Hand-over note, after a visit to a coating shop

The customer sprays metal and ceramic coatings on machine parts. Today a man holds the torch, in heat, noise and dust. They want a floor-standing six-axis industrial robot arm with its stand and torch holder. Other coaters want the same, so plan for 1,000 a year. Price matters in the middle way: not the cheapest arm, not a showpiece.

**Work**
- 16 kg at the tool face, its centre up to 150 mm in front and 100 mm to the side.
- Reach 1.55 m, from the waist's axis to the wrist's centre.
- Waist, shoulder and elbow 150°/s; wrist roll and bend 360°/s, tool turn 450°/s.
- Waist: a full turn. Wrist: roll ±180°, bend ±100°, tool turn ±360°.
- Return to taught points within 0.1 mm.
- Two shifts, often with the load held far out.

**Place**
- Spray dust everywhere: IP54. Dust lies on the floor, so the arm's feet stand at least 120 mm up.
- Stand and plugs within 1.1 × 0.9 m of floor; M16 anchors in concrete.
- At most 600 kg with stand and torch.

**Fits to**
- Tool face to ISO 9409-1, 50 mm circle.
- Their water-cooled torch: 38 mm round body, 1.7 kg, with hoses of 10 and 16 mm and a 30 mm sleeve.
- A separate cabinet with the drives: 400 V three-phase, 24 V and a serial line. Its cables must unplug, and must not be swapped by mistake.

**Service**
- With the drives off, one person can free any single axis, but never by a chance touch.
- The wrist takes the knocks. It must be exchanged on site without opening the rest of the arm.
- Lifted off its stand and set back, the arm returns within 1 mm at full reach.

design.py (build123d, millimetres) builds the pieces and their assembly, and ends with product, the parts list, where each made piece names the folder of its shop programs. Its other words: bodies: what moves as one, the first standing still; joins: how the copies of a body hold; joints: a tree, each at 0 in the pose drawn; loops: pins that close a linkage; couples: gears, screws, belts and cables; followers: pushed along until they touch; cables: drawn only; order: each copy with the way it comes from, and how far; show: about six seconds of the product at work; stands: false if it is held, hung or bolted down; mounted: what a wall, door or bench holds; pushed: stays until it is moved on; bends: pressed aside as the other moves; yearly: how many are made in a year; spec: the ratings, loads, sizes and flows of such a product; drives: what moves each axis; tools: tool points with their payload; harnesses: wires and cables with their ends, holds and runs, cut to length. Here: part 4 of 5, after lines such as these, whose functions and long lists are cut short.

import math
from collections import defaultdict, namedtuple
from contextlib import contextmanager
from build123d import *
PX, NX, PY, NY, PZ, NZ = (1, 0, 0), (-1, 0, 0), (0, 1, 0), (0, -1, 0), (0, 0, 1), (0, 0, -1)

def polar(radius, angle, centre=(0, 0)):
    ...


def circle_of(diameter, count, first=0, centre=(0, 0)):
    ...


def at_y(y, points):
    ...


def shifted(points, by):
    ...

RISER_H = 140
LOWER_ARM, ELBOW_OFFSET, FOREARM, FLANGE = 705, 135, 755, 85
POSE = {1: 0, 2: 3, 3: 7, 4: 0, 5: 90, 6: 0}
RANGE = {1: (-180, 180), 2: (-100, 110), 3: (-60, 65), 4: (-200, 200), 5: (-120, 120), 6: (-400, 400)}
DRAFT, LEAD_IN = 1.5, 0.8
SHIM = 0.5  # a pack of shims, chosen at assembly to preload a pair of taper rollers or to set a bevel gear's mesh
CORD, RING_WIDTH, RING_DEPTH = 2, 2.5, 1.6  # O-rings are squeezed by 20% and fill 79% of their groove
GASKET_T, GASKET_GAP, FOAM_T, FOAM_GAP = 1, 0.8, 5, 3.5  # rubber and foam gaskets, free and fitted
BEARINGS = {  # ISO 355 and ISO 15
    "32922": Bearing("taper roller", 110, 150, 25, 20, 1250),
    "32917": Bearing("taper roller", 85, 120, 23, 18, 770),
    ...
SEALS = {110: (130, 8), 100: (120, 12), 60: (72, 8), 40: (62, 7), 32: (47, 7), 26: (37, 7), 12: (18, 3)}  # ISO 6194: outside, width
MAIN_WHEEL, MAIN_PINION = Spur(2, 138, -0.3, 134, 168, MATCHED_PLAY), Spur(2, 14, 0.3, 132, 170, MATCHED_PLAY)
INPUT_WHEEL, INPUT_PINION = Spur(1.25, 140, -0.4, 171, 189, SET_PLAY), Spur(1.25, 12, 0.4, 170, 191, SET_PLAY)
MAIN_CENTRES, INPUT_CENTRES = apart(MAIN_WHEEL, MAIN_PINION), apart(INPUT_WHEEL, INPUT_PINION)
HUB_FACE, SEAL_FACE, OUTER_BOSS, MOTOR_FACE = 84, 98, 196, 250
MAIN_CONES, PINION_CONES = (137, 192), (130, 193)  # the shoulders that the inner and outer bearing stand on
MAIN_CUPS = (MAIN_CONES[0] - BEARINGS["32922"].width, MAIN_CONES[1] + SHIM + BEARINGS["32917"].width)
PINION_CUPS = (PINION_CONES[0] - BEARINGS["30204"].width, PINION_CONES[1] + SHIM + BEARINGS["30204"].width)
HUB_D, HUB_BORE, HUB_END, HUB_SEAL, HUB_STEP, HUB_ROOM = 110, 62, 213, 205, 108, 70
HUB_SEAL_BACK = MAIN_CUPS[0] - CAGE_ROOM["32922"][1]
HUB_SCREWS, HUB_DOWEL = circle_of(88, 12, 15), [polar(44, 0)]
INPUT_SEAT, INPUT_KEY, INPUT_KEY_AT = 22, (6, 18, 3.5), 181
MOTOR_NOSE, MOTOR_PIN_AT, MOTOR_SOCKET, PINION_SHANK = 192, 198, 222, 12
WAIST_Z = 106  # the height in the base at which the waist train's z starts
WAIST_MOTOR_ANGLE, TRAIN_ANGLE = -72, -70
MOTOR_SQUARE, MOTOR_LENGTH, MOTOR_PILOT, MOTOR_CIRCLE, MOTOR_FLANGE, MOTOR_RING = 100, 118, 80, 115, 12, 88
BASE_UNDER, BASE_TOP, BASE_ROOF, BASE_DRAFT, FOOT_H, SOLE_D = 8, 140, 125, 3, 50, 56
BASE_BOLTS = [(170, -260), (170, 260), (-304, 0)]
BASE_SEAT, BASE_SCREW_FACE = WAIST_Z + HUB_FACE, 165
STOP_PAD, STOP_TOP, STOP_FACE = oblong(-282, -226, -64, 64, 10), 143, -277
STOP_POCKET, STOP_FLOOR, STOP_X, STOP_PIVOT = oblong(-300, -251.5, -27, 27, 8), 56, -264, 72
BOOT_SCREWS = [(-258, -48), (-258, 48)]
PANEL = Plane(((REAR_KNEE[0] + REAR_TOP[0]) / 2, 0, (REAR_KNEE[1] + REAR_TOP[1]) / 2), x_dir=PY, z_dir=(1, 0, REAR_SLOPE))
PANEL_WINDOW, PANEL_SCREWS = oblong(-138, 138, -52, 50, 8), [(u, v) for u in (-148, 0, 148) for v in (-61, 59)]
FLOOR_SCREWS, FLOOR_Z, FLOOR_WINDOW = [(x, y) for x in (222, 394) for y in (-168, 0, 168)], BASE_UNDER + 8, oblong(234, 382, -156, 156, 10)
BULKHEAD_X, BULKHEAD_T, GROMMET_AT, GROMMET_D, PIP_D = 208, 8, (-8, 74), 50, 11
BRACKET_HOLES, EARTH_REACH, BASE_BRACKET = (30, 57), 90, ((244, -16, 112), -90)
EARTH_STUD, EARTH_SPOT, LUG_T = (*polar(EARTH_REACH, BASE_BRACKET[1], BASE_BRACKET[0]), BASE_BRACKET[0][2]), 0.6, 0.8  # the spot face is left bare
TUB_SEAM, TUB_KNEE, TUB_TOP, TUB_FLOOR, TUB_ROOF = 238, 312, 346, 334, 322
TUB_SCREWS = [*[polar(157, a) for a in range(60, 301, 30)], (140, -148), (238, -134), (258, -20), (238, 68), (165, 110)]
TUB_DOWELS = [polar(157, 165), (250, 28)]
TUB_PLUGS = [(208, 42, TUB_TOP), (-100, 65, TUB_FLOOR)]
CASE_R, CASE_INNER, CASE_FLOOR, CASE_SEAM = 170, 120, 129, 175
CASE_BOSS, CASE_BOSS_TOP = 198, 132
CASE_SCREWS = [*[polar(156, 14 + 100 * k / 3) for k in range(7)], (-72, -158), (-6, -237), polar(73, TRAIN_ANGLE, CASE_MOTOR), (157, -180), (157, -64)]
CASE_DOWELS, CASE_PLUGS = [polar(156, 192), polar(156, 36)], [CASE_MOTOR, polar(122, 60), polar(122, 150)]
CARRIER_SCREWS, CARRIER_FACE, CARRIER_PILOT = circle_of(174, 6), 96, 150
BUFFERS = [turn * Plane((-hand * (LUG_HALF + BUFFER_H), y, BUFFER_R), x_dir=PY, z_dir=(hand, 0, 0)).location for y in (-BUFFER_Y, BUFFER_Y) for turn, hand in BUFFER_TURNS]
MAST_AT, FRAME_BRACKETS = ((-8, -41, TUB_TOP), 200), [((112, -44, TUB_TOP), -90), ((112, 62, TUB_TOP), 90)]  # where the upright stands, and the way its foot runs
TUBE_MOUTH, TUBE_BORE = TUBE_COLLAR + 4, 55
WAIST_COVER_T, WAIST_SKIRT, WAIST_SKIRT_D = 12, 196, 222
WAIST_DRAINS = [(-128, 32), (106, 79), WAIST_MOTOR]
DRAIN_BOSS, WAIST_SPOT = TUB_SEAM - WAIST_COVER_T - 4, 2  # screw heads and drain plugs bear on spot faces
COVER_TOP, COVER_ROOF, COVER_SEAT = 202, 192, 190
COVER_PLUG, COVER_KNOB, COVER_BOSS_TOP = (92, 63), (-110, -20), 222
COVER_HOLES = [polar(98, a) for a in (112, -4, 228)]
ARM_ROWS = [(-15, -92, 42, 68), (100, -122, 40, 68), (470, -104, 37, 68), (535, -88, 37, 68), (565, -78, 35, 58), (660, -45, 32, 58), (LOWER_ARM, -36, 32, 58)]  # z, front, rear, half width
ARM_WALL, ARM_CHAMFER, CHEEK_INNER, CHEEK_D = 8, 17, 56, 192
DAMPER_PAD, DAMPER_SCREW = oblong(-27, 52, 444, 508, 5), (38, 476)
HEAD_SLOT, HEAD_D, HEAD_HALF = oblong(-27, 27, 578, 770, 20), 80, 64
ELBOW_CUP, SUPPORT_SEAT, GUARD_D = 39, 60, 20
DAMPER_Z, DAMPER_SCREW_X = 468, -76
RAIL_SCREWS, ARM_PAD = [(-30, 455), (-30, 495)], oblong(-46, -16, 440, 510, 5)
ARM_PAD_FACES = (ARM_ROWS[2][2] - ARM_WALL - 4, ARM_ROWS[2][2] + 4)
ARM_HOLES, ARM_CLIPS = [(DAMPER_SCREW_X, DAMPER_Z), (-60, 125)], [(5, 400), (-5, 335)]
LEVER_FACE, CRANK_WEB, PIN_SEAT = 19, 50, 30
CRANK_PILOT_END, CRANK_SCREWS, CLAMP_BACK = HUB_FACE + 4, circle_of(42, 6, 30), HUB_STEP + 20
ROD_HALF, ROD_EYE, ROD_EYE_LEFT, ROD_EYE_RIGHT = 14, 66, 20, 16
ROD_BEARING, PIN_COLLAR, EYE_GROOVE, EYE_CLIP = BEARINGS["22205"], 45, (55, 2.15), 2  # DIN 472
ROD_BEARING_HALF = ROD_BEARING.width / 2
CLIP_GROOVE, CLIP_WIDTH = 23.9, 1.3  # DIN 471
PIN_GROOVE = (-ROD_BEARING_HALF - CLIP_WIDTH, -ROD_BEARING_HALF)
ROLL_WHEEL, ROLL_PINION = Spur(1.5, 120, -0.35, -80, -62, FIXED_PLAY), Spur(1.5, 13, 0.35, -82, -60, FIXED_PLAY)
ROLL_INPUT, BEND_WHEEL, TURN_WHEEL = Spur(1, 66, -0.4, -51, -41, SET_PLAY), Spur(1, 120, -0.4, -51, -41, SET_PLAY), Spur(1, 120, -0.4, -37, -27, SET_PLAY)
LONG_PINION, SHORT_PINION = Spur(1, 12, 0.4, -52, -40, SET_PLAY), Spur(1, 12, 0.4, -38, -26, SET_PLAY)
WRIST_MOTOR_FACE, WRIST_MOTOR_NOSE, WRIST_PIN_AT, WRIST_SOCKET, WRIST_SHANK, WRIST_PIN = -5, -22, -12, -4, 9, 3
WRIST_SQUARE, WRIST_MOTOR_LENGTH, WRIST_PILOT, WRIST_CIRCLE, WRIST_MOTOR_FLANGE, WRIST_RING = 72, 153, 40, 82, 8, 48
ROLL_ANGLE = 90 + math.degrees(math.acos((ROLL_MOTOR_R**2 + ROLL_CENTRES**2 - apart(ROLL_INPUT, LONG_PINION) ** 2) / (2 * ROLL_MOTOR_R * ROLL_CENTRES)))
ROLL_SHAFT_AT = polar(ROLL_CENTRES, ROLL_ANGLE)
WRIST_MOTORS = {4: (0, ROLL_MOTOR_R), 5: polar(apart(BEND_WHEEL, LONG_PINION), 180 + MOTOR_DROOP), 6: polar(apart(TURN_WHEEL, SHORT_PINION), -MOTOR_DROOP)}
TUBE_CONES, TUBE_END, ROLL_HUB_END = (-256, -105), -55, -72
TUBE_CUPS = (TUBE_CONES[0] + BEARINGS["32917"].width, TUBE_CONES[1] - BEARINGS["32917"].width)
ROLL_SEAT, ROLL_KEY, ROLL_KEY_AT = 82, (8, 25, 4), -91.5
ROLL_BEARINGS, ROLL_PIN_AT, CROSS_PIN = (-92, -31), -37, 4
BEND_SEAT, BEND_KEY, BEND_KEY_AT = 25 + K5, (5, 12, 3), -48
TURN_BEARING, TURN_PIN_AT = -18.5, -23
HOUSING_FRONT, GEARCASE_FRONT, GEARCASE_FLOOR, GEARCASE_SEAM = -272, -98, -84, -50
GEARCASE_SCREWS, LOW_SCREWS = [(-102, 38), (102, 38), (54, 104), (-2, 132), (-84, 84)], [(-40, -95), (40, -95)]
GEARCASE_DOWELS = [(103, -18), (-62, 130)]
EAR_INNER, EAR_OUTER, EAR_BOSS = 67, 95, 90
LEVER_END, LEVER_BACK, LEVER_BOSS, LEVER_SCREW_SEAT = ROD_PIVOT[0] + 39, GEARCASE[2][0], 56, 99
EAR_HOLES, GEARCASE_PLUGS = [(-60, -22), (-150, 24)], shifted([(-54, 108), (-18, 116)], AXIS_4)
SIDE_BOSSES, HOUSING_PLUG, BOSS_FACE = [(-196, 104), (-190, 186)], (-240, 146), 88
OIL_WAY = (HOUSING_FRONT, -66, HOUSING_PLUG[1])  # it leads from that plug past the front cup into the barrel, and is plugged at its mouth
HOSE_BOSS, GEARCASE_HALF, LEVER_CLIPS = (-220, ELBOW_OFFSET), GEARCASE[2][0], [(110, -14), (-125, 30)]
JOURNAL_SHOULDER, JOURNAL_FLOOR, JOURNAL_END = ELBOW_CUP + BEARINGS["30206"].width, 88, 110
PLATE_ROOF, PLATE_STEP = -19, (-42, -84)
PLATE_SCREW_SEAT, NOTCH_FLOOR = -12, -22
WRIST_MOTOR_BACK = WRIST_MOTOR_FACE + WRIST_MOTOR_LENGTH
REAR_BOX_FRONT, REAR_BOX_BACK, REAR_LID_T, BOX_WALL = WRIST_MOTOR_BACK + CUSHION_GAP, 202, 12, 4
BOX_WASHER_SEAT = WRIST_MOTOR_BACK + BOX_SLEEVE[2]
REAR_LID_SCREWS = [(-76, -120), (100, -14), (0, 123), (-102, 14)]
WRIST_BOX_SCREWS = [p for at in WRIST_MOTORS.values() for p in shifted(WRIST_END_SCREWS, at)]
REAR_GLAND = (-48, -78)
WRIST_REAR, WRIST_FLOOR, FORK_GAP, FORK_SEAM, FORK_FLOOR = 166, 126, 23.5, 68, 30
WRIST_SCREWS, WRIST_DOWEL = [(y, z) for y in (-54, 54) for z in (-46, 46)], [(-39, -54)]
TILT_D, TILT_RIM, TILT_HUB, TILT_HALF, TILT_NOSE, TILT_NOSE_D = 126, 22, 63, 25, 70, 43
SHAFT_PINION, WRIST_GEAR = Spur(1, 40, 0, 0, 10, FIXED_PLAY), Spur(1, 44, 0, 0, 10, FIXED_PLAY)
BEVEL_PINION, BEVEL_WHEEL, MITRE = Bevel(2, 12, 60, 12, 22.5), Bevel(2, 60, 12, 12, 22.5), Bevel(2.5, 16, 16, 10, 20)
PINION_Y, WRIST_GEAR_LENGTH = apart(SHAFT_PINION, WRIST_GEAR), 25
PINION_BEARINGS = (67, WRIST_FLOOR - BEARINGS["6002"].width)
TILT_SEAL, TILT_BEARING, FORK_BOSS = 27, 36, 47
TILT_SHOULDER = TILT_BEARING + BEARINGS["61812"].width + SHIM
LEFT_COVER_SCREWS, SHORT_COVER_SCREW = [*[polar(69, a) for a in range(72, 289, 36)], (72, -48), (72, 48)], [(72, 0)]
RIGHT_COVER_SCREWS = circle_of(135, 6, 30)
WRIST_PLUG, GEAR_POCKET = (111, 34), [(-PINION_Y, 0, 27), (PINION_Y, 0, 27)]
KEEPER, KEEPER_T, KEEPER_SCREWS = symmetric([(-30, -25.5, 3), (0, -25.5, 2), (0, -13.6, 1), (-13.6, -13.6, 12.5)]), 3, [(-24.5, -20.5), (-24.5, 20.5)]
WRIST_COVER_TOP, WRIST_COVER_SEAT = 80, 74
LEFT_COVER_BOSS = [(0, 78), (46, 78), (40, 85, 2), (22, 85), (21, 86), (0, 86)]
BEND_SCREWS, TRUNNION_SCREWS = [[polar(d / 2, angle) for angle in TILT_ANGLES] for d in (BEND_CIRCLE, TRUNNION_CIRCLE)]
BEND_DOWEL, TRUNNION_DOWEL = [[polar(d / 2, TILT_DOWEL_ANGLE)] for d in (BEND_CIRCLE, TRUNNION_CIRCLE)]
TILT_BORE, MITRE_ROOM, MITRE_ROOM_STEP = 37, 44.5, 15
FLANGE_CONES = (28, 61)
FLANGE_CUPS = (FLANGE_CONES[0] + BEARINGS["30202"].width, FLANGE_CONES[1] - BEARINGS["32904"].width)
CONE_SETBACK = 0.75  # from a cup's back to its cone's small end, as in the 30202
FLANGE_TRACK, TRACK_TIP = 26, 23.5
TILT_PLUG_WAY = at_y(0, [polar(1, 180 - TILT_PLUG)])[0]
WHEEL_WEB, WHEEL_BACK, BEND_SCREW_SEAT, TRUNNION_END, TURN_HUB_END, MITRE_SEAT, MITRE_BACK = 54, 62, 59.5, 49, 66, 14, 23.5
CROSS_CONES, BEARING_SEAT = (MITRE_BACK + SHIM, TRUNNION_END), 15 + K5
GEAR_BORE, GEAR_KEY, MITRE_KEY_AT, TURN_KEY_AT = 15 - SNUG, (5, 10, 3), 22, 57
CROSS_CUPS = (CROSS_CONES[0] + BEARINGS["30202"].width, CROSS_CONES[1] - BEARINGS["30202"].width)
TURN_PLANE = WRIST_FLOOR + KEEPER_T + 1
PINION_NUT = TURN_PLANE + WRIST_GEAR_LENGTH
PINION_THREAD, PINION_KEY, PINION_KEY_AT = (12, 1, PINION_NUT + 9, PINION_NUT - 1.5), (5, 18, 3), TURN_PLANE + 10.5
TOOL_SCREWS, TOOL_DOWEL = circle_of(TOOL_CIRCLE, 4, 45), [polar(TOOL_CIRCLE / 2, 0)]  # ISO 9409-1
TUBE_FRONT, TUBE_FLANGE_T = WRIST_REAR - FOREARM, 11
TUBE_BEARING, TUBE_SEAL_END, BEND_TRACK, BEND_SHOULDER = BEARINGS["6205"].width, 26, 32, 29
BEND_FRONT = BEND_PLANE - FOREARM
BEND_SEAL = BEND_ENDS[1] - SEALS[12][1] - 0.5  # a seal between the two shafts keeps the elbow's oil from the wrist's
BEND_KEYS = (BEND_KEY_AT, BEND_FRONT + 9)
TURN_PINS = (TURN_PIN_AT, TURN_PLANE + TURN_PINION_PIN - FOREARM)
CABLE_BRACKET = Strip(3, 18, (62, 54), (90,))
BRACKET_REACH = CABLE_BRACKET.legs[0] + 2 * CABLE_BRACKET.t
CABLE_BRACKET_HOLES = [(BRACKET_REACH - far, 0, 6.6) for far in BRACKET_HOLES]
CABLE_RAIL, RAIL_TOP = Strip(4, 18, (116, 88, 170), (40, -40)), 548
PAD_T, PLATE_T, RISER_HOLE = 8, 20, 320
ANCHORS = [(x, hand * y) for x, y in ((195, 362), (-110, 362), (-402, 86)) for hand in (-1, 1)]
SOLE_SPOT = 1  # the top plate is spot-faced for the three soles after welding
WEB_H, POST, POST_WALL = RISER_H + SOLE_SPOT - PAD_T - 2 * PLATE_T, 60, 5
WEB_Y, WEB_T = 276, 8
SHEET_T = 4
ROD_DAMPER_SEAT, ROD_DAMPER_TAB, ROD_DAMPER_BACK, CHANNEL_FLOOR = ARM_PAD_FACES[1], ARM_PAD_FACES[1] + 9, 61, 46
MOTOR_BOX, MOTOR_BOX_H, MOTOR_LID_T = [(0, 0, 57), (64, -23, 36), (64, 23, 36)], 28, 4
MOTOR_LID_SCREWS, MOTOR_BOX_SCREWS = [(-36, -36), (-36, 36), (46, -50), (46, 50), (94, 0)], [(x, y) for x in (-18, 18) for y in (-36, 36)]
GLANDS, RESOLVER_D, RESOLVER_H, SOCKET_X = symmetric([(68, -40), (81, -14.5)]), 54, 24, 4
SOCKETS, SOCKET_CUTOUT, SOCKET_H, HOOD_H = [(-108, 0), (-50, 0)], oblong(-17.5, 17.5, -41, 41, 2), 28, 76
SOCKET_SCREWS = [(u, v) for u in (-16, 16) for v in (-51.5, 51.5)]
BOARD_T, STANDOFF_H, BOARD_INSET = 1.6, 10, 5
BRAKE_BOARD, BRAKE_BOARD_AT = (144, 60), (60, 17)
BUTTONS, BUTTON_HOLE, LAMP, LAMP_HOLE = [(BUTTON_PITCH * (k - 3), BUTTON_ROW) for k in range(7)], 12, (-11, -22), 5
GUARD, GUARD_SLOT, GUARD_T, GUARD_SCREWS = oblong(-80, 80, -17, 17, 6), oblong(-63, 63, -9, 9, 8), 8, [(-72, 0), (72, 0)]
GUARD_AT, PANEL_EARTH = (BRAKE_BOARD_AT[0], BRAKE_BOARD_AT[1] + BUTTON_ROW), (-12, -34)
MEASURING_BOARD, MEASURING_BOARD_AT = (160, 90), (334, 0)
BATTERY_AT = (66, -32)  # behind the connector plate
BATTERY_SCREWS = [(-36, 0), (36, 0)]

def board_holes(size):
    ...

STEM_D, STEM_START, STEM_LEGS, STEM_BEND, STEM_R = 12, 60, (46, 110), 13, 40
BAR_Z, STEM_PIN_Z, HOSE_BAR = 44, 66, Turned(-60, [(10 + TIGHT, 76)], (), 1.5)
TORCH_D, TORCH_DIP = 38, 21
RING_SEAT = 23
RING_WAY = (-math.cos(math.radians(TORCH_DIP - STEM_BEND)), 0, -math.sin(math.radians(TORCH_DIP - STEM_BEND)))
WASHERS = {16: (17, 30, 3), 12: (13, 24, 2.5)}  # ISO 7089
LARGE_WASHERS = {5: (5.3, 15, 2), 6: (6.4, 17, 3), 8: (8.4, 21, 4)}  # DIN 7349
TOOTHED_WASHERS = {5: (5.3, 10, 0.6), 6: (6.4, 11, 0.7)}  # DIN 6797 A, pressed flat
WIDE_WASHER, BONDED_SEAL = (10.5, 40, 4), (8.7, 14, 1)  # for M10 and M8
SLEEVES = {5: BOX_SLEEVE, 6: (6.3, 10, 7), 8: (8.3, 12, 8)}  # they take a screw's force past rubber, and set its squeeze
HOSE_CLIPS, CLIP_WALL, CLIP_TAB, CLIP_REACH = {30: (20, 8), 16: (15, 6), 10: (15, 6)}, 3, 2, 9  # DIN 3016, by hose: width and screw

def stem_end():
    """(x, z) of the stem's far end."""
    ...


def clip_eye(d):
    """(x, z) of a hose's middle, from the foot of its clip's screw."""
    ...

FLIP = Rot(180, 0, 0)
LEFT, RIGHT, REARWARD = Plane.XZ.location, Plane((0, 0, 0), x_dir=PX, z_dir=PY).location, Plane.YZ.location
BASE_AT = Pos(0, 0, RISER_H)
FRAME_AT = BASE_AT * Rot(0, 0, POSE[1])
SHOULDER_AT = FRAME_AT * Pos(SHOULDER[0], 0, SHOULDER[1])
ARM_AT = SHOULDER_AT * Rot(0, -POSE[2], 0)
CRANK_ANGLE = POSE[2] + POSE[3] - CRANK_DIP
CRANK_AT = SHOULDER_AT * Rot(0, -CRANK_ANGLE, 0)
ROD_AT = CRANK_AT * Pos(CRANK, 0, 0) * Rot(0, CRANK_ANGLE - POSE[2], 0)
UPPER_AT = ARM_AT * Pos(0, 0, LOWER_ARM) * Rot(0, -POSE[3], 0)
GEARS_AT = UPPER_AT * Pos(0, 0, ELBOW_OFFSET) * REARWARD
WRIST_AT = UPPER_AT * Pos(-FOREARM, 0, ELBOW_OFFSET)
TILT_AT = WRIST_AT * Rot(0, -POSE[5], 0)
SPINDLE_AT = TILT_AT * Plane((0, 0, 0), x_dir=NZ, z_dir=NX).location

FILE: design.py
TOOL_AT = SPINDLE_AT * Pos(0, 0, FLANGE)
TORCH_AT = TOOL_AT * Pos(*at_y(0, [polar(RING_SEAT, 90 - STEM_BEND, stem_end())])[0]) * Rot(0, TORCH_DIP - 90, 0)
PANEL_AT = BASE_AT * PANEL.offset(FOAM_GAP).location

# ---- The copies, each with its body, its place and its step in the order of assembly
# Every screw, standoff and plug goes in with anaerobic thread locker, which also seals the tapped holes that run through a wall.
# The dowelled flanges of the oil rooms (gear covers, waist cover, motor plate, wrist, trunnions) close metal to metal on flange sealant, which isn't drawn
# Dowels, spring pins, keys, shaft seals, end caps and the light pipe are sold oversize for their seats, and are drawn at their nominal size
PLACES, BODIES, JOINS, JOINTS, COUPLES, STEPS = defaultdict(list), defaultdict(list, base=[]), [], [], [], [[]]


def up(z):
    return Pos(0, 0, z)


def point(frame, *local):
    return [round(v, 3) for v in (frame * Pos(*local)).position]


def heading(frame, local=PZ):
    return [round(v, 6) for v in (frame * Pos(*local)).position - frame.position]


def name_copy(piece, body, place):
    PLACES[piece].append(place)
    BODIES[body].append(f"{piece}-{len(PLACES[piece])}")
    return BODIES[body][-1]


def step(names, frame, way, travel):
    STEPS[-1].append({"put": names, "from": heading(frame, way), "travel": travel} if STEPS[-1] else {"put": names})


def put(piece, body, places, way=PZ, travel=60, **joins):
    """Copies that go in at one step, from a way in their own frame; joins are given as press=copy or weld=copy."""
    places = places if isinstance(places, list) else [places]
    names = [name_copy(piece, body, place) for place in places]
    step(names, places[0], way, travel)
    JOINS.extend([name, to, kind] for name in names for kind, to in joins.items())
    return names[0]


def screws(d, length, body, frame, points, z=0):
    return put(f"Screw M{d}x{length}", body, [frame * Pos(x, y, z) for x, y in points], PZ, length + 5)


def screws_below(d, length, body, frame, points, z):
    return screws(d, length, body, frame * up(z) * FLIP, [(x, -y) for x, y in points])


def dowels(d, length, body, frame, points, z, into, way=PZ):
    return put(f"Dowel {d}x{length}", body, [frame * Pos(x, y, z) for x, y in points], way, length, press=into)


def cross_pin(length, body, frame, z, into, d=CROSS_PIN):
    return put(f"Spring pin {d}x{length}", body, frame * Pos(0, -length / 2, z) * RIGHT, PZ, length + 2, press=into)


def key(size, shaft, body, frame, z, into):
    return put(f"Key {size[0]}x{size[1]}", body, frame * Pos(shaft / 2 - size[2], 0, z), PX, 8, press=into)


def bearing(name, outer_body, inner_body, place, housing, way=PZ, travel=60):
    rings = [name_copy(f"Bearing {name} {ring} ring", body, place) for ring, body in (("outer", outer_body), ("inner", inner_body))]
    step(rings, place, way, travel)
    if housing:
        JOINS.append([rings[0], housing, "press"])
    return rings[1]


def seat(shaft, *rings):
    JOINS.extend([ring, shaft, "press"] for ring in rings)


def lead_in(frame, *moves):
    """Gives the last step a way of several moves, from its place outward."""
    STEPS[-1][-1] = {"put": STEPS[-1][-1]["put"], "path": [heading(frame, move) for move in moves]}


@contextmanager
def group(name, frame, way, travel):
    """What is put in here is built aside, and then fitted as one."""
    STEPS.append([])
    yield
    STEPS[-2].append({"group": name, "steps": STEPS[-1]})
    STEPS.pop()
    step(["@" + name], frame, way, travel)


def hinge(name, on, moves, frame, **more):
    JOINTS.append({"name": name, "type": "hinge", "on": on, "moves": moves, "at": point(frame, 0, 0, 0), "axis": heading(frame), **more})


def axis(n, on, moves, frame):
    hinge(f"axis {n}", on, moves, frame, range=[end - POSE[n] for end in RANGE[n]], after={f"axis {k}": 0 for k in POSE if k != n})


def geared(follows, drive, ratio, *between):
    COUPLES.append({"follows": follows, "drive": drive, "ratio": ratio, "between": between})


def meshing(gear, turn, mate, toward):
    """The turn at which a mate, lying toward an angle from a turned gear, is in mesh with it."""
    return (toward + 180 + (180 + (toward - turn) * gear.teeth) / mate.teeth) % (360 / mate.teeth)


Train = namedtuple("Train", "wheel pinion rotor motor")
MOTORS, GLAND_PLACES = {}, []


def main_train(frame, turn, toward, motor_toward, box_toward):
    pinion_at = polar(MAIN_CENTRES, toward)
    pinion_turn = meshing(MAIN_WHEEL, turn, MAIN_PINION, toward)
    motor = frame * Pos(*polar(INPUT_CENTRES, motor_toward, pinion_at))
    return Train(frame * Rot(0, 0, turn), frame * Pos(*pinion_at) * Rot(0, 0, pinion_turn), motor * Rot(0, 0, meshing(INPUT_WHEEL, pinion_turn, INPUT_PINION, motor_toward)), motor * up(MOTOR_FACE) * Rot(0, 0, box_toward))


TRAINS = {
    1: main_train(FRAME_AT * up(WAIST_Z), -POSE[1], 0, WAIST_MOTOR_ANGLE, 0),
    2: main_train(SHOULDER_AT * LEFT, POSE[2], TRAIN_ANGLE, TRAIN_ANGLE, TRAIN_ANGLE),
    3: main_train(SHOULDER_AT * RIGHT, -CRANK_ANGLE, -TRAIN_ANGLE, -TRAIN_ANGLE, -TRAIN_ANGLE),
}


def inner_bearings(n, body, housing):
    train = TRAINS[n]
    put("Shaft seal 110", "frame", train.wheel * up(HUB_SEAL_BACK - SEALS[HUB_D][1]), PZ, 100, press=housing)
    bearing("32922", "frame", body, train.wheel * up(MAIN_CUPS[0]), housing, PZ, 90)
    bearing("30204", "frame", f"pinion {n}", train.pinion * up(PINION_CUPS[0]), housing, PZ, 90)


def outer_bearings(n, body, housing):
    bearing("32917", "frame", body, TRAINS[n].wheel * up(MAIN_CUPS[1]) * FLIP, housing, PZ, 100)
    bearing("30204", "frame", f"pinion {n}", TRAINS[n].pinion * up(PINION_CUPS[1]) * FLIP, housing, PZ, 100)


def pinion_shaft(n, way):
    """Its grade is chosen beforehand, from the measured centres of the case and the wheel's size over pins."""
    place, body = TRAINS[n].pinion, f"pinion {n}"
    with group(body, place, way, 110):
        shaft = put("Pinion shaft", body, place)
        key(INPUT_KEY, INPUT_SEAT, body, place, INPUT_KEY_AT, shaft)
        put("Input wheel", body, place, press=shaft)
        put("Shim pack 20", body, place * up(PINION_CONES[1]), PZ, 20)
    hinge(body, "frame", body, place * up(MAIN_PINION.end))


def main_motor(n, glands):
    train, body = TRAINS[n], f"rotor {n}"
    put(f"O-ring {MOTOR_RING}", "frame", train.motor * up(CORD / 2 - RING_DEPTH), PZ, 10)
    with group(f"motor {n}", train.motor, PZ, 90):
        MOTORS[n] = [name_copy("Main motor", "frame", train.motor), name_copy("Main rotor", body, train.rotor * up(MOTOR_FACE))]
        step(MOTORS[n], train.motor, PZ, 0)
        # Every motor's pinion is chilled in liquid nitrogen and shrunk into its rotor, so that no press force passes the motor's bearings
        pinion = put("Motor pinion", body, train.rotor, NZ, press=MOTORS[n][1])
        cross_pin(24, body, train.rotor, MOTOR_PIN_AT, pinion)
    screws(8, 25, "frame", train.motor, circle_of(MOTOR_CIRCLE, 4, 45), MOTOR_FLANGE)
    put("Motor box gasket", "frame", train.motor * up(MOTOR_LENGTH), PZ, 30)
    box = train.motor * up(MOTOR_LENGTH + GASKET_GAP)
    with group(f"motor box {n}", box, PZ, 60):
        put("Motor box", "frame", box)
        GLAND_PLACES.extend(box * Pos(*GLANDS[k]) * FLIP for k in glands)
        if len(glands) < len(GLANDS):
            put("Blanking plug", "frame", [box * Pos(*at) * FLIP for k, at in enumerate(GLANDS) if k not in glands], PZ, 10)
    screws(5, 12, "frame", box, MOTOR_BOX_SCREWS, BOX_WALL + 1)
    hinge(body, "frame", body, train.motor)
    geared(body, f"pinion {n}", -INPUT_WHEEL.teeth / INPUT_PINION.teeth, pinion, f"Input wheel-{n}")


def cable_bracket(body, frame, at, angle, hanging=False, piece="Cable bracket"):
    place = frame * Pos(*at) * Rot(0, 0, angle + 180) * Pos(-BRACKET_REACH, 0) * Rot(180 * hanging, 0, 0)
    put(piece, body, place, PZ, 65)
    screws(6, 10, body, place, [hole[:2] for hole in CABLE_BRACKET_HOLES], CABLE_BRACKET.t)


def earth_stud(d, length, place):
    """A screw with a toothed washer under its lug; gives the lug's place."""
    put(f"Toothed washer M{d}", "base", place, PZ, 10)
    screws(d, length, "base", place, [(0, 0)], TOOTHED_WASHERS[d][2] + LUG_T)
    return place * up(TOOTHED_WASHERS[d][2])


axis(1, "base", "frame", BASE_AT * up(TUB_SEAM))
axis(2, "frame", "lower arm", ARM_AT * LEFT)
axis(3, "lower arm", "upper arm", UPPER_AT * LEFT)
axis(4, "upper arm", "forearm", GEARS_AT * up(TUBE_CUPS[1]))
axis(5, "forearm", "tilt", WRIST_AT * LEFT)
axis(6, "tilt", "flange", TOOL_AT)
hinge("crank", "frame", "crank", SHOULDER_AT * LEFT)
hinge("rod", "crank", "rod", ROD_AT * LEFT)

# The waist is built into the frame from below, and the base is bolted to its wheel
with group("waist", BASE_AT, PZ, 200):
    frame_copy = put("Frame", "frame", FRAME_AT)
    outer_bearings(1, "base", frame_copy)
    pinion_shaft(1, NZ)
    with group("waist wheel", BASE_AT, NZ, 120):
        wheel = put("Main wheel", "base", TRAINS[1].wheel)
        put("Shaft seal 60", "base", TRAINS[1].wheel * up(HUB_SEAL), press=wheel)
        put("Shim pack 85", "base", TRAINS[1].wheel * up(MAIN_CONES[1]), PZ, 30)
        dowels(8, 20, "base", TRAINS[1].wheel, HUB_DOWEL, HUB_FACE - 9, wheel, NZ)
    with group("waist cover", BASE_AT, NZ, 80):
        cover = put("Waist cover", "frame", FRAME_AT)
        inner_bearings(1, "base", cover)
        dowels(8, 18, "frame", FRAME_AT, TUB_DOWELS, TUB_SEAM - 7.5, cover)
        put("Oil plug M10", "frame", [FRAME_AT * Pos(*at, DRAIN_BOSS + WAIST_SPOT) * FLIP for at in WAIST_DRAINS], PZ, 15)
    screws_below(8, 25, "frame", FRAME_AT, TUB_SCREWS, TUB_SEAM - WAIST_COVER_T + WAIST_SPOT)
    put("Base", "base", BASE_AT, NZ, 80)
    screws_below(10, 40, "base", BASE_AT, HUB_SCREWS, BASE_SCREW_FACE)
    cable_bracket("base", BASE_AT, *BASE_BRACKET, hanging=True)
    EARTH_AT = earth_stud(6, 10, BASE_AT * Pos(*EARTH_STUD) * up(EARTH_SPOT) * FLIP)
geared("pinion 1", "axis 1", MAIN_WHEEL.teeth / MAIN_PINION.teeth, "Pinion shaft-1", "Main wheel-1")
put("Cable tube", "frame", FRAME_AT, PZ, 140, press=frame_copy)
cable_bracket("frame", FRAME_AT, *MAST_AT, piece="Cable mast")
lead_in(FRAME_AT, (0, 0, 480))
for at, angle in FRAME_BRACKETS:
    cable_bracket("frame", FRAME_AT, at, angle)
put("Oil plug M20", "frame", [FRAME_AT * Pos(*at) for at in TUB_PLUGS], PZ, 20)
for hand in (LEFT, RIGHT):
    for x, z in CASE_PLUGS:
        put("Oil plug M10", "frame", SHOULDER_AT * Pos(x, 0, z) * hand * up(CASE_INNER) * FLIP, PZ, 35)
for place in BUFFERS:
    put("Buffer", "frame", FRAME_AT * place, PZ, 15)

STOP_AT = BASE_AT * Pos(STOP_X, 0, STOP_PIVOT)
put("Stop pin", "stop pin", STOP_AT, PZ, 90)
put("Stop plate", "base", BASE_AT * Pos(STOP_FACE - SHEET_T, 0, STOP_PIVOT) * REARWARD, PY, 100)
put("Pivot screw", "base", BASE_AT * Pos(STOP_FACE - SHEET_T, 0, STOP_PIVOT) * REARWARD * FLIP)
put("Stop boot", "base", BASE_AT * Pos(STOP_X, 0, STOP_TOP), PZ, 75)
put("Spacer sleeve M6", "base", [BASE_AT * Pos(*at, STOP_TOP) for at in BOOT_SCREWS], PZ, 12)
put("Large washer M6", "base", [BASE_AT * Pos(*at, STOP_TOP + SLEEVES[6][2]) for at in BOOT_SCREWS], PZ, 10)
screws(6, 20, "base", BASE_AT, BOOT_SCREWS, STOP_TOP + SLEEVES[6][2] + LARGE_WASHERS[6][2])
hinge("stop pin", "base", "stop pin", STOP_AT * REARWARD, range=[-13, 13], holds_by=["Stop boot-1", "Stop pin-1"])

# The lower arm goes down between the gear cases with its support bearing, and then sideways into the carrier's register
with group("lower arm", ARM_AT, PZ, 300):
    arm = put("Lower arm", "lower arm", ARM_AT)
    put("Cable rail", "lower arm", ARM_AT * Plane((ARM_PAD_FACES[0], RAIL_SCREWS[0][0], RAIL_TOP), x_dir=NZ, z_dir=NX).location, PX, 620)
    screws(4, 20, "lower arm", ARM_AT * REARWARD, RAIL_SCREWS, ARM_PAD_FACES[1])
    put("Elbow sleeve", "lower arm", UPPER_AT * LEFT, PZ, 110, press=arm)
    bearing("61826", "lower arm", "frame", SHOULDER_AT * RIGHT * up(SUPPORT_SEAT), arm)
    put("Bearing carrier", "frame", SHOULDER_AT * RIGHT)
    put("Elbow damper", "lower arm", ARM_AT * up(DAMPER_Z), NX)
    put("Rod damper", "lower arm", ARM_AT * REARWARD, PZ, 70)
    for place in [*[ARM_AT * Pos(DAMPER_SCREW_X, 0, DAMPER_Z) * hand * up(ARM_ROWS[2][3]) for hand in (LEFT, RIGHT)], ARM_AT * Pos(ROD_DAMPER_SEAT, *DAMPER_SCREW) * REARWARD]:
        put("Spacer sleeve M8", "lower arm", place, PZ, 12)
        put("Large washer M8", "lower arm", place * up(SLEEVES[8][2]), PZ, 10)
        put("Button screw M8x20", "lower arm", place * up(SLEEVES[8][2] + LARGE_WASHERS[8][2]), PZ, 25)
lead_in(FRAME_AT, (0, -3, 0), (0, 0, 300))
put("Bonded seal", "frame", [SHOULDER_AT * RIGHT * Pos(*at, CASE_BOSS_TOP) for at in CARRIER_SCREWS], PZ, 50)
screws(8, 45, "frame", SHOULDER_AT * RIGHT, CARRIER_SCREWS, CASE_BOSS_TOP + BONDED_SEAL[2])

for n, body, hand, piece in ((2, "lower arm", LEFT, "Left gear cover"), (3, "crank", RIGHT, "Right gear cover")):
    place, case = TRAINS[n].wheel, SHOULDER_AT * hand
    mirrored = lambda points: [(x, y if n == 2 else -y) for x, y in points]
    if n == 3:
        with group("crank", CRANK_AT, PX, 200):
            crank = put("Crank", "crank", CRANK_AT * RIGHT)
            put("Crank pin", "crank", ROD_AT * RIGHT, NZ, press=crank)
            put("Wide washer", "crank", ROD_AT * RIGHT * up(CRANK_WEB), PZ, 10)
            put("Screw M10x20", "crank", ROD_AT * RIGHT * up(CRANK_WEB + WIDE_WASHER[2]), PZ, 25)
        lead_in(CRANK_AT, (0, -36, 0), (260, 0, 0))
    inner_bearings(n, body, frame_copy)
    with group(f"wheel {n}", place, PZ, 120):
        wheel = put("Main wheel", body, place)
        put("Shim pack 85", body, place * up(MAIN_CONES[1]), PZ, 30)
        dowels(8, 20, body, place, HUB_DOWEL, HUB_FACE - 9, wheel, NZ)
    if n == 2:
        screws_below(10, 45, body, place, HUB_SCREWS, CHEEK_INNER)
    else:
        put("Clamp disc", body, place, PZ, 110)
        screws(10, 60, body, place, CRANK_SCREWS, CLAMP_BACK)
    put("End cap 72", body, place * up(HUB_END) * FLIP, NZ, press=wheel)
    pinion_shaft(n, PZ)
    dowels(8, 20, "frame", case, mirrored(CASE_DOWELS), CASE_SEAM - 10, frame_copy)
    with group(f"gear cover {n}", case, PZ, 60):
        outer_bearings(n, body, put(piece, "frame", case))
    screws(8, 30, "frame", case, mirrored(CASE_SCREWS), COVER_SEAT)
    put("Oil plug M20", "frame", case * Pos(*mirrored([COVER_PLUG])[0], COVER_BOSS_TOP - 3), PZ, 20)
    put("Set screw M6x10", "frame", [case * Pos(*at, COVER_BOSS_TOP - 3) for at in mirrored(COVER_HOLES if n == 2 else COVER_HOLES[:1])], PZ, 20)  # they plug the tapped holes that carry no hose clip
geared("pinion 2", "axis 2", -MAIN_WHEEL.teeth / MAIN_PINION.teeth, "Pinion shaft-2", "Main wheel-2")
geared("pinion 3", "crank", MAIN_WHEEL.teeth / MAIN_PINION.teeth, "Pinion shaft-3", "Main wheel-3")
USED_GLANDS = {1: (0, 1, 2, 3), 2: (2, 3), 3: (1, 0)}
for n, glands in USED_GLANDS.items():
    main_motor(n, glands)

# The upper arm is built on a bench
PINION_TURN = 180 / BEVEL_PINION.teeth
SHAFT_TURN = meshing(WRIST_GEAR, PINION_TURN, SHAFT_PINION, 0)
SHAFTS_AT = GEARS_AT * Rot(0, 0, SHAFT_TURN)
ROLL_TURN = meshing(ROLL_WHEEL, 0, ROLL_PINION, ROLL_ANGLE)
ROLL_AT = GEARS_AT * Pos(*ROLL_SHAFT_AT) * Rot(0, 0, ROLL_TURN)

with group("upper arm", UPPER_AT, PZ, 200):
    housing = put("Elbow housing", "upper arm", UPPER_AT)
    put("Rod pin", "upper arm", ROD_AT * up(LOWER_ARM) * RIGHT, NZ, 70, press=housing)
    put("Screw M10x35", "upper arm", ROD_AT * up(LOWER_ARM) * RIGHT * up(LEVER_SCREW_SEAT))
    put("Oil plug M10", "upper arm", UPPER_AT * LEFT * Pos(*HOUSING_PLUG, BOSS_FACE), PZ, 15)
    put("Set screw M6x10", "upper arm", UPPER_AT * Pos(*OIL_WAY) * REARWARD * FLIP, PZ, 15)
    put("Oil plug M10", "upper arm", [UPPER_AT * Pos(GEARCASE_FRONT, *at) * REARWARD * FLIP for at in GEARCASE_PLUGS], PZ, 15)
    bearing("32917", "upper arm", "forearm", GEARS_AT * up(TUBE_CUPS[0]) * FLIP, housing)
    bearing("32917", "upper arm", "forearm", GEARS_AT * up(TUBE_CUPS[1]), housing, PZ, 90)
    put("Shaft seal 100", "upper arm", GEARS_AT * up(HOUSING_FRONT + 2), NZ, press=housing)
    with group("forearm", GEARS_AT, NZ, 260):
        tube = put("Forearm tube", "forearm", GEARS_AT)
        dowels(6, 14, "forearm", GEARS_AT, WRIST_DOWEL, TUBE_FRONT - 7, tube, NZ)
        put(f"Shaft seal {BEND_TRACK}", "forearm", GEARS_AT * up(TUBE_END - TUBE_SEAL_END), press=tube)
        rear = bearing("6205", "forearm", "bend shaft", GEARS_AT * up(TUBE_END - TUBE_BEARING), tube)
        shaft = put("Bend shaft", "bend shaft", SHAFTS_AT, NZ, 600)
        put(f"Shaft seal {BEND_TRACK}", "forearm", GEARS_AT * up(TUBE_FRONT + TUBE_SEAL_END) * FLIP, press=tube)
        seat(shaft, rear, bearing("6205", "forearm", "bend shaft", GEARS_AT * up(TUBE_FRONT), tube, NZ))
    key(ROLL_KEY, ROLL_SEAT, "forearm", GEARS_AT, ROLL_KEY_AT, tube)
    lead_in(GEARS_AT, (6, 0, 0), (0, 0, 80))
    bearing("6001", "upper arm", "roll shaft", ROLL_AT * up(ROLL_BEARINGS[0]), housing)
    put("Roll wheel", "forearm", GEARS_AT, PZ, 80, press=tube)
    put("Lock nut M80", "forearm", GEARS_AT * up(ROLL_HUB_END))
    with group("roll shaft", GEARS_AT, PZ, 60):
        roll_shaft = put("Roll shaft", "roll shaft", ROLL_AT)
        cross_pin(20, "roll shaft", ROLL_AT, ROLL_PIN_AT, put("Roll input wheel", "roll shaft", ROLL_AT))
    for z in BEND_KEYS:
        key(BEND_KEY, BEND_SEAT, "bend shaft", SHAFTS_AT, z, shaft)
    put("Bend wheel", "bend wheel", SHAFTS_AT)
    put("Bend pinion", "bend shaft", SHAFTS_AT * up(BEND_FRONT), NZ)
    put("Shaft circlip", "bend shaft", SHAFTS_AT * up(BEND_WHEEL.end + 0.05), PZ, 10, snap=shaft)
    put("Shaft circlip", "bend shaft", SHAFTS_AT * up(BEND_FRONT - CLIP_WIDTH + 0.05), NZ, 10, snap=shaft)
    with group("turn shaft", GEARS_AT, NZ, 660):
        turn_shaft = put("Turn shaft", "turn shaft", SHAFTS_AT)
        put("Turn pinion", "turn shaft", SHAFTS_AT * up(TURN_PLANE - FOREARM), NZ)
        cross_pin(20, "turn shaft", SHAFTS_AT, TURN_PINS[1], turn_shaft)
    put("Shaft seal 12", "bend shaft", SHAFTS_AT * up(BEND_SEAL), PZ, 40, press=shaft)
    put("Turn wheel", "turn wheel", SHAFTS_AT)
    cross_pin(20, "turn shaft", SHAFTS_AT, TURN_PINS[0], turn_shaft)
    dowels(6, 16, "upper arm", GEARS_AT, GEARCASE_DOWELS, GEARCASE_SEAM - 8, housing)
    for body, shaft, place in (("roll shaft", roll_shaft, ROLL_AT * up(ROLL_BEARINGS[1])), ("turn shaft", turn_shaft, GEARS_AT * up(TURN_BEARING))):
        seat(shaft, bearing("6001", "upper arm", body, place, None))
        put("Wave washer", "upper arm", place * up(BEARINGS["6001"].width), PZ, 10)
    put("Motor plate", "upper arm", GEARS_AT)
    screws(6, 50, "upper arm", GEARS_AT, GEARCASE_SCREWS[2:], PLATE_SCREW_SEAT)
    screws(6, 40, "upper arm", GEARS_AT, GEARCASE_SCREWS[:2], NOTCH_FLOOR)
    screws(6, 20, "upper arm", GEARS_AT, LOW_SCREWS, PLATE_STEP[0])
    for n, piece, mate, wheel, turn, centre in ((4, "Long pinion", "roll shaft", ROLL_INPUT, ROLL_TURN, ROLL_SHAFT_AT), (5, "Long pinion", "bend wheel", BEND_WHEEL, SHAFT_TURN, (0, 0)), (6, "Short pinion", "turn wheel", TURN_WHEEL, SHAFT_TURN, (0, 0))):
        (u, v), body = WRIST_MOTORS[n], f"rotor {n}"
        place = GEARS_AT * Pos(u, v, WRIST_MOTOR_FACE)
        rotor = GEARS_AT * Pos(u, v) * Rot(0, 0, meshing(wheel, turn, LONG_PINION, math.degrees(math.atan2(v - centre[1], u - centre[0]))))
        put(f"O-ring {WRIST_RING}", "upper arm", place * up(CORD / 2 - RING_DEPTH), PZ, 10)
        with group(f"motor {n}", place, PZ, 60):
            MOTORS[n] = [name_copy("Wrist motor", "upper arm", place), name_copy("Wrist rotor", body, rotor * up(WRIST_MOTOR_FACE))]
            step(MOTORS[n], place, PZ, 0)
            pinion = put(piece, body, rotor, NZ, press=MOTORS[n][1])
            cross_pin(16, body, rotor, WRIST_PIN_AT, pinion, WRIST_PIN)
        screws(5, 16, "upper arm", place, circle_of(WRIST_CIRCLE, 4, 45), WRIST_MOTOR_FLANGE)
        hinge(body, "upper arm", body, place)
        geared(body, mate, -wheel.teeth / LONG_PINION.teeth, pinion, {4: "Roll input wheel-1", 5: "Bend wheel-1", 6: "Turn wheel-1"}[n])
    # The elbow's bearings, packed with grease, and their seals go into the lower arm before the fork comes down over them
    STEPS.append(STEPS[0])
    for hand in (LEFT, RIGHT):
        bearing("30206", "lower arm", "upper arm", UPPER_AT * hand * up(ELBOW_CUP), arm)
        put("Shaft seal 40", "lower arm", UPPER_AT * hand * up(HEAD_HALF) * FLIP, NZ, 20, press=arm)
    STEPS.pop()
for hand in (LEFT, RIGHT):
    put("Elbow journal", "upper arm", UPPER_AT * hand, PZ, 70, press=housing)
    put("Lock nut M50", "upper arm", UPPER_AT * hand * up(EAR_OUTER + 2), PZ, 20)
put("Tie rod M12x216", "upper arm", UPPER_AT * LEFT * up(108), PZ, 230)
for hand, journal in ((LEFT, "Elbow journal-1"), (RIGHT, "Elbow journal-2")):
    put("Washer M12", "upper arm", UPPER_AT * hand * up(JOURNAL_FLOOR), PZ, 30)
    put("Nut M12", "upper arm", UPPER_AT * hand * up(JOURNAL_FLOOR + WASHERS[12][2]), PZ, 30)
    put("Elbow cap", "upper arm", UPPER_AT * hand, PZ, 30, press=journal)
hinge("roll shaft", "upper arm", "roll shaft", ROLL_AT * up(ROLL_INPUT.start))
geared("roll shaft", "axis 4", -ROLL_WHEEL.teeth / ROLL_PINION.teeth, "Roll shaft-1", "Roll wheel-1")
for name, teeth in (("bend", BEND_WHEEL), ("turn", TURN_WHEEL)):
    hinge(f"{name} shaft", "forearm", f"{name} shaft", GEARS_AT * up(TUBE_FRONT))
    hinge(f"{name} wheel", "upper arm", f"{name} wheel", GEARS_AT * up(teeth.start))

# The parallel rod slides onto both pins from the left
EYES = [ROD_AT * up(z) * RIGHT for z in (0, LOWER_ARM)]
EYE_PINS = list(zip(EYES, ("crank", "upper arm"), ("Crank pin-1", "Rod pin-1")))
with group("rod", ROD_AT, NY, 36):
    rod = put("Parallel rod", "rod", ROD_AT)
    for eye, body, pin in EYE_PINS:
        seat(pin, bearing("22205", "rod", body, eye * up(-ROD_BEARING_HALF), rod, NZ))
        put("Bore circlip", "rod", eye * up(-ROD_BEARING_HALF - EYE_CLIP - 0.05), NZ, 15, snap=rod)
lead_in(ROD_AT, (0, -34, 0), (0, 0, -30), (300, 0, 0))
for eye, body, pin in EYE_PINS:
    put("Shaft circlip", body, eye * up(PIN_GROOVE[0] + 0.05), NZ, 12, snap=pin)
    put(f"End cap {ROD_BEARING.outside}", "rod", eye * up(-ROD_EYE_LEFT - 2), press=rod)
    lead_in(ROD_AT, (0, -10, 0), (200, 0, 0))
put("Rear box gasket", "upper arm", [GEARS_AT * Pos(*at, WRIST_MOTOR_BACK) for at in WRIST_MOTORS.values()], PZ, 10)
put("Rear box", "upper arm", GEARS_AT)
put("Spacer sleeve M5", "upper arm", [GEARS_AT * Pos(*at, WRIST_MOTOR_BACK) for at in WRIST_BOX_SCREWS])
put("Large washer M5", "upper arm", [GEARS_AT * Pos(*at, BOX_WASHER_SEAT) for at in WRIST_BOX_SCREWS])
screws(5, 16, "upper arm", GEARS_AT, WRIST_BOX_SCREWS, BOX_WASHER_SEAT + LARGE_WASHERS[5][2])

# The wrist is built as a unit, and slides off the turn shaft when its four screws are out
SHAFT_ENDS = WRIST_AT * REARWARD
with group("wrist", WRIST_AT, NX, 80):
    wrist = put("Wrist housing", "forearm", WRIST_AT)
    bearing("6001", "forearm", "turn shaft", SHAFT_ENDS * up(WRIST_FLOOR - 15), wrist)
    for name, hand in (("bend", -1), ("turn", 1)):
        place, body = SHAFT_ENDS * Pos(hand * PINION_Y, 0) * Rot(0, 0, PINION_TURN), f"{name} bevel pinion"
        with group(body, place, PZ, 130):
            pinion = put("Bevel pinion", body, place)
            put("Mesh shim 15", body, place * up(PINION_BEARINGS[0] - SHIM), PZ, 110)
            seat(pinion, bearing("3002", "forearm", body, place * up(PINION_BEARINGS[0]), wrist, PZ, 110))
            put("Pinion spacer", body, place, PZ, 100)
            seat(pinion, bearing("6002", "forearm", body, place * up(PINION_BEARINGS[1]), wrist))
            put("Gear spacer", body, place)
            key(PINION_KEY, BEARING_SEAT, body, place, PINION_KEY_AT, pinion)
            gear = put("Wrist gear", body, place * up(TURN_PLANE) if hand > 0 else place * up(PINION_NUT) * FLIP, (0, 0, hand))
            put("Lock nut M12", body, place * up(PINION_NUT), PZ, 15)
        hinge(body, "forearm", body, place * up(PINION_BEARINGS[1]))
        geared(f"{name} shaft", body, -WRIST_GEAR.teeth / SHAFT_PINION.teeth, f"{name.title()} pinion-1", gear)
    for turn in (0, 180):
        place = SHAFT_ENDS * Rot(0, 0, turn) * Pos(PINION_Y, 0, WRIST_FLOOR)
        put("Bearing keeper", "forearm", place)
        lead_in(place, (-21, 0, 0), (0, 0, 50))
        screws(4, 10, "forearm", place, KEEPER_SCREWS, KEEPER_T)
    with group("tilt body", WRIST_AT, NX, 160):
        tilt = put("Tilt body", "tilt", TILT_AT)
        cone = bearing("32904", "tilt", "flange", SPINDLE_AT * up(FLANGE_CUPS[1]), tilt)
        put(f"Shaft seal {FLANGE_TRACK}", "tilt", SPINDLE_AT * up(TILT_NOSE - LEAD_IN) * FLIP, NZ, press=tilt)
        with group("tool flange", SPINDLE_AT, PZ, 80):
            spindle = put("Tool flange", "flange", SPINDLE_AT)
            put("Flange sleeve", "flange", SPINDLE_AT, NZ, 80, press=spindle)
        put("Flange spacer", "flange", SPINDLE_AT, NZ, 120)
        seat(spindle, cone, bearing("30202", "tilt", "flange", SPINDLE_AT * up(FLANGE_CUPS[0]) * FLIP, tilt, PZ, 110))
        put("Mesh shim 15", "flange", SPINDLE_AT * up(FLANGE_CONES[0] - SHIM), NZ, 100)
        key(GEAR_KEY, BEARING_SEAT, "flange", SPINDLE_AT, MITRE_KEY_AT, spindle)
        lead_in(SPINDLE_AT, (6, 0, 0), (0, 0, -100))
        put("Flange mitre", "flange", SPINDLE_AT, press=spindle)
        lead_in(TILT_AT, (22.2, 0, 0), (0, 60, 0))
        put("Lock nut M12", "flange", SPINDLE_AT * up(MITRE_SEAT) * FLIP, PZ, 90)
        put(f"End cap {TILT_BORE}", "tilt", SPINDLE_AT * up(5 - TILT_D / 2), NZ, 20, press=tilt)
        put("Oil plug M10", "tilt", TILT_AT * Plane(Vector(TILT_PLUG_WAY) * (TILT_D / 2 - 4), z_dir=TILT_PLUG_WAY).location, PZ, 15)
    for hand in (LEFT, RIGHT):
        put("Shaft seal 60", "forearm", WRIST_AT * hand * up(TILT_SEAL), press=wrist)
        bearing("61812", "forearm", "tilt", WRIST_AT * hand * up(TILT_BEARING), wrist)
        put("Mesh shim 60", "tilt", WRIST_AT * hand * up(TILT_SHOULDER - SHIM))
    with group("bend bevel", WRIST_AT, NY, 60):
        dowels(4, 10, "tilt", TILT_AT * LEFT, BEND_DOWEL, TILT_HALF - 4, put("Bend bevel wheel", "tilt", TILT_AT * LEFT), NZ)
    screws(5, 45, "tilt", TILT_AT * LEFT, BEND_SCREWS, BEND_SCREW_SEAT)
    with group("trunnion", WRIST_AT, PY, 70):
        trunnion = put("Trunnion", "tilt", TILT_AT * RIGHT)
        dowels(4, 10, "tilt", TILT_AT * RIGHT, TRUNNION_DOWEL, TILT_HALF - 4, trunnion, NZ)
        cone = bearing("30202", "tilt", "cross shaft", WRIST_AT * RIGHT * up(CROSS_CUPS[0]) * FLIP, trunnion)
        put("Mesh shim 15", "cross shaft", WRIST_AT * RIGHT * up(MITRE_BACK), NZ, 10)
        cross_shaft = put("Cross shaft", "cross shaft", WRIST_AT * RIGHT, NZ)
        put("Shim pack 15", "cross shaft", WRIST_AT * RIGHT * up(CROSS_CUPS[0] - CONE_SETBACK))
        seat(cross_shaft, cone, bearing("30202", "tilt", "cross shaft", WRIST_AT * RIGHT * up(CROSS_CUPS[1]), trunnion))
        put("Mesh shim 15", "cross shaft", WRIST_AT * RIGHT * up(TRUNNION_END))
        key(GEAR_KEY, BEARING_SEAT, "cross shaft", WRIST_AT * RIGHT, TURN_KEY_AT, cross_shaft)
    screws(4, 35, "tilt", TILT_AT * RIGHT, TRUNNION_SCREWS, TRUNNION_END)
    put("Turn bevel wheel", "turn bevel", WRIST_AT * RIGHT)
    put("Lock nut M12", "cross shaft", WRIST_AT * RIGHT * up(TURN_HUB_END), PZ, 15)
    for name, hand, holes in (("Left", LEFT, LEFT_COVER_SCREWS), ("Right", RIGHT, RIGHT_COVER_SCREWS)):
        put(f"{name} wrist gasket", "forearm", WRIST_AT * hand * up(FORK_SEAM))
        put(f"{name} wrist cover", "forearm", WRIST_AT * hand * up(GASKET_GAP))
        screws(4, 14, "forearm", WRIST_AT * hand, holes, WRIST_COVER_SEAT + GASKET_GAP)
    screws(4, 12, "forearm", WRIST_AT * LEFT, SHORT_COVER_SCREW, WRIST_COVER_SEAT + GASKET_GAP)
    put("Oil plug M20", "forearm", WRIST_AT * LEFT * up(LEFT_COVER_BOSS[-1][1] + GASKET_GAP), PZ, 20)
    put("Oil plug M10", "forearm", WRIST_AT * LEFT * Pos(*WRIST_PLUG, FORK_SEAM), PZ, 15)
for pair in (WRIST_SCREWS[:2], WRIST_SCREWS[2:]):
    screws(8, 25, "forearm", GEARS_AT, pair, TUBE_FRONT + TUBE_FLANGE_T)
    lead_in(GEARS_AT, (0, 0, 30), (2 * pair[0][0], 0, 0))
hinge("cross shaft", "tilt", "cross shaft", WRIST_AT * RIGHT * up(TILT_BEARING))
hinge("turn bevel", "forearm", "turn bevel", WRIST_AT * RIGHT * up(WHEEL_WEB))
geared("bend bevel pinion", "axis 5", -BEVEL_WHEEL.teeth / BEVEL_PINION.teeth, "Bevel pinion-1", "Bend bevel wheel-1")
geared("cross shaft", "axis 6", -1, "Cross shaft-1", "Flange mitre-1")
geared("turn bevel pinion", "turn bevel", -BEVEL_WHEEL.teeth / BEVEL_PINION.teeth, "Bevel pinion-2", "Turn bevel wheel-1")


def mount_board(piece, size, place, hanging):
    """A board on standoffs, above its plate or hanging behind it."""
    holes = board_holes(size)
    feet = [place * Pos(x, y, BOARD_T + STANDOFF_H) * FLIP if hanging else place * Pos(x, y, -STANDOFF_H) for x, y in holes]
    put(f"Standoff M3x{STANDOFF_H}", "base", feet, PZ, 8)
    put(piece, "base", place, NZ if hanging else PZ, 30)
    screws_below(3, 6, "base", place, holes, 0) if hanging else screws(3, 6, "base", place, holes, BOARD_T)


# The finished harness is fed in from the base, motor plugs first; the split grommet, cap and glands close round it
put("Grommet", "base", BASE_AT * Pos(BULKHEAD_X, *GROMMET_AT) * REARWARD, NZ, 20, snap="Base-1")
put("Waist cap", "frame", FRAME_AT * up(TUBE_MOUTH), PZ, 15, press="Cable tube-1")
for place in GLAND_PLACES:
    put("Gland M20", "frame", place, PZ, 10)
put("Gland M25", "upper arm", GEARS_AT * Pos(*REAR_GLAND, REAR_BOX_FRONT) * FLIP, PZ, 10)

# The electrics of the base, then the lids, which close over the harness
put("Floor gasket", "base", BASE_AT * up(FLOOR_Z + FOAM_GAP - FOAM_T), NZ, 30)
with group("base cover", BASE_AT, NZ, 50):
    put("Base cover", "base", BASE_AT * up(FLOOR_Z - SHEET_T))
    mount_board("Measuring board", MEASURING_BOARD, BASE_AT * Pos(*MEASURING_BOARD_AT, FLOOR_Z + STANDOFF_H) * Rot(0, 0, 90), False)
screws_below(5, 10, "base", BASE_AT, FLOOR_SCREWS, FLOOR_Z - SHEET_T)
put("Panel gasket", "base", PANEL_AT * up(-FOAM_GAP), PZ, 20)
with group("connector plate", PANEL_AT, PZ, 60):
    panel = put("Connector plate", "base", PANEL_AT)
    put("Button cap", "base", [PANEL_AT * Pos(*at) for at in shifted(BUTTONS, BRAKE_BOARD_AT)], PZ, 10, snap=panel)
    put("Light pipe", "base", PANEL_AT * Pos(*BRAKE_BOARD_AT) * Pos(*LAMP), PZ, 15, press=panel)
    mount_board("Brake board", BRAKE_BOARD, PANEL_AT * Pos(*BRAKE_BOARD_AT, -STANDOFF_H - BOARD_T), True)
    put("Button guard", "base", PANEL_AT * Pos(*GUARD_AT, SHEET_T), PZ, 15)
    screws(4, 12, "base", PANEL_AT * Pos(*GUARD_AT), GUARD_SCREWS, SHEET_T + GUARD_T)
    CELL_AT = PANEL_AT * Pos(*BATTERY_AT) * FLIP
    put("Battery", "base", CELL_AT, PZ, 25)
    screws(3, 6, "base", CELL_AT, BATTERY_SCREWS, 3)
    PANEL_EARTH_AT = earth_stud(5, 6, PANEL_AT * Pos(*PANEL_EARTH) * FLIP)
    SOCKET_COPIES = [put(piece, "base", PANEL_AT * Pos(*at, SHEET_T)) for piece, at in zip(("Socket", "Signal socket"), SOCKETS)]
    screws(4, 8, "base", PANEL_AT, [p for at in SOCKETS for p in shifted(SOCKET_SCREWS, at)], SHEET_T + 4)
screws(6, 10, "base", PANEL_AT, PANEL_SCREWS, SHEET_T)
for piece, at, housing in zip(("Plug hood", "Signal hood"), SOCKETS, SOCKET_COPIES):
    put(piece, "base", PANEL_AT * Pos(*at, SHEET_T + SOCKET_H), snap=housing)  # the socket's two levers are swung over the hood's pegs
for train in TRAINS.values():
    rim = train.motor * up(MOTOR_LENGTH + GASKET_GAP + MOTOR_BOX_H)
    put("Motor lid gasket", "frame", rim, PZ, 45)
    put("Motor lid", "frame", rim * up(GASKET_GAP), PZ, 45)
    screws(4, 12, "frame", rim, MOTOR_LID_SCREWS, GASKET_GAP + MOTOR_LID_T)
put("Rear lid gasket", "upper arm", GEARS_AT * up(REAR_BOX_BACK), PZ, 45)
put("Rear lid", "upper arm", GEARS_AT * up(GASKET_GAP), PZ, 45)
screws(5, 16, "upper arm", GEARS_AT * up(GASKET_GAP), REAR_LID_SCREWS, REAR_BOX_BACK + REAR_LID_T - 6)

# The finished robot is set on its riser: fillet welds, MAG
with group("riser", BASE_AT, NZ, 100):
    floor_plate = put("Floor plate", "base", up(PAD_T))
    put("Levelling pad", "base", [Pos(*at) for at in ANCHORS], NZ, 20, weld=floor_plate)
    put("Riser post", "base", [Pos(*at, PAD_T + PLATE_T) for at in BASE_BOLTS[:2]], weld=floor_plate)
    web = put("Riser web", "base", Plane((BASE_BOLTS[0][0] - POST / 2, -WEB_Y, PAD_T + PLATE_T + WEB_H / 2), x_dir=NX, z_dir=PY).location, PY, 100, weld=floor_plate)
    put("Rear web", "base", Pos(BASE_BOLTS[0][0], 0, PAD_T + PLATE_T) * REARWARD, PY, 100, weld=floor_plate)
    top_plate = put("Top plate", "base", up(RISER_H + SOLE_SPOT - PLATE_T), weld=web)
    JOINS.extend([top_plate, copy, "weld"] for copy in ("Riser post-1", "Riser post-2", "Rear web-1"))
    put("Guide sleeve", "base", [BASE_AT * Pos(*at) for at in BASE_BOLTS[:2]], PZ, 15)
for at in BASE_BOLTS:
    put("Washer M16", "base", BASE_AT * Pos(*at, FOOT_H - 2))
    lead_in(BASE_AT, (0, 0, 5), (*at, 0))
    put("Base bolt", "base", BASE_AT * Pos(*at, FOOT_H - 2 + WASHERS[16][2]))
    lead_in(BASE_AT, (0, 0, 75), (*at, 0))
put("Washer M16", "base", [Pos(*at, PAD_T + PLATE_T) for at in ANCHORS], PZ, 10)
put("Anchor bolt", "base", [Pos(*at, PAD_T + PLATE_T + WASHERS[16][2]) for at in ANCHORS], PZ, 40)

# The torch: its stem is preheated and TIG welded into the ring
put("Spring pin 6x16", "flange", TOOL_AT * Pos(*TOOL_DOWEL[0], -8), PZ, 16, press="Tool flange-1")
with group("torch holder", TOOL_AT, PZ, 30):
    stem = put("Torch stem", "flange", TOOL_AT)
    put("Torch ring", "flange", TORCH_AT, tuple(-Vector(RING_WAY)), 20, weld=stem)
    adapter = put("Torch adapter", "flange", TOOL_AT, NZ, press=stem)
    cross_pin(24, "flange", TOOL_AT, STEM_PIN_Z, adapter)
screws(6, 16, "flange", TOOL_AT, TOOL_SCREWS, 8)
put("Hose bar", "flange", TOOL_AT * up(BAR_Z) * REARWARD, PZ, 90, press=adapter)
put("Torch", "flange", TORCH_AT, PZ, 110)
put("Set screw M6x10", "flange", TORCH_AT * REARWARD * up(TORCH_D / 2 + 10), PZ, 15)

def hose_clip(d, body, face, at, angle, side=1):
    """A clip on a right-hand face, for a hose that runs toward an angle and lies to its left or right; gives the hose's point."""
    screw, place = HOSE_CLIPS[d][1], face * Pos(at[0], 0, at[1]) * RIGHT * Rot(0, 0, -angle - 90 * side)
    put(f"Hose clip {d}", body, place, PZ, 40)
    screws(screw, 2 * screw, body, place, [(0, 0)], CLIP_TAB)
    return [body, point(place, *at_y(0, [clip_eye(d)])[0]), heading(place, (0, side, 0))]


# Clips carry the torch's hoses on each link, with a loop of slack over each joint
LEVER_SIDE, ARM_SIDE, COVER_SIDE = UPPER_AT * Pos(0, LEVER_BACK), ARM_AT * Pos(0, ARM_ROWS[1][3]), SHOULDER_AT * Pos(0, COVER_BOSS_TOP + 3)
BARREL_CLIP = hose_clip(30, "upper arm", LEVER_SIDE, HOSE_BOSS, 50)
SUPPLY_CLIPS = [hose_clip(16, "upper arm", LEVER_SIDE, LEVER_CLIPS[0], -125, -1), hose_clip(16, "lower arm", ARM_SIDE, ARM_CLIPS[0], -5), hose_clip(16, "frame", COVER_SIDE, COVER_HOLES[1], -170)]
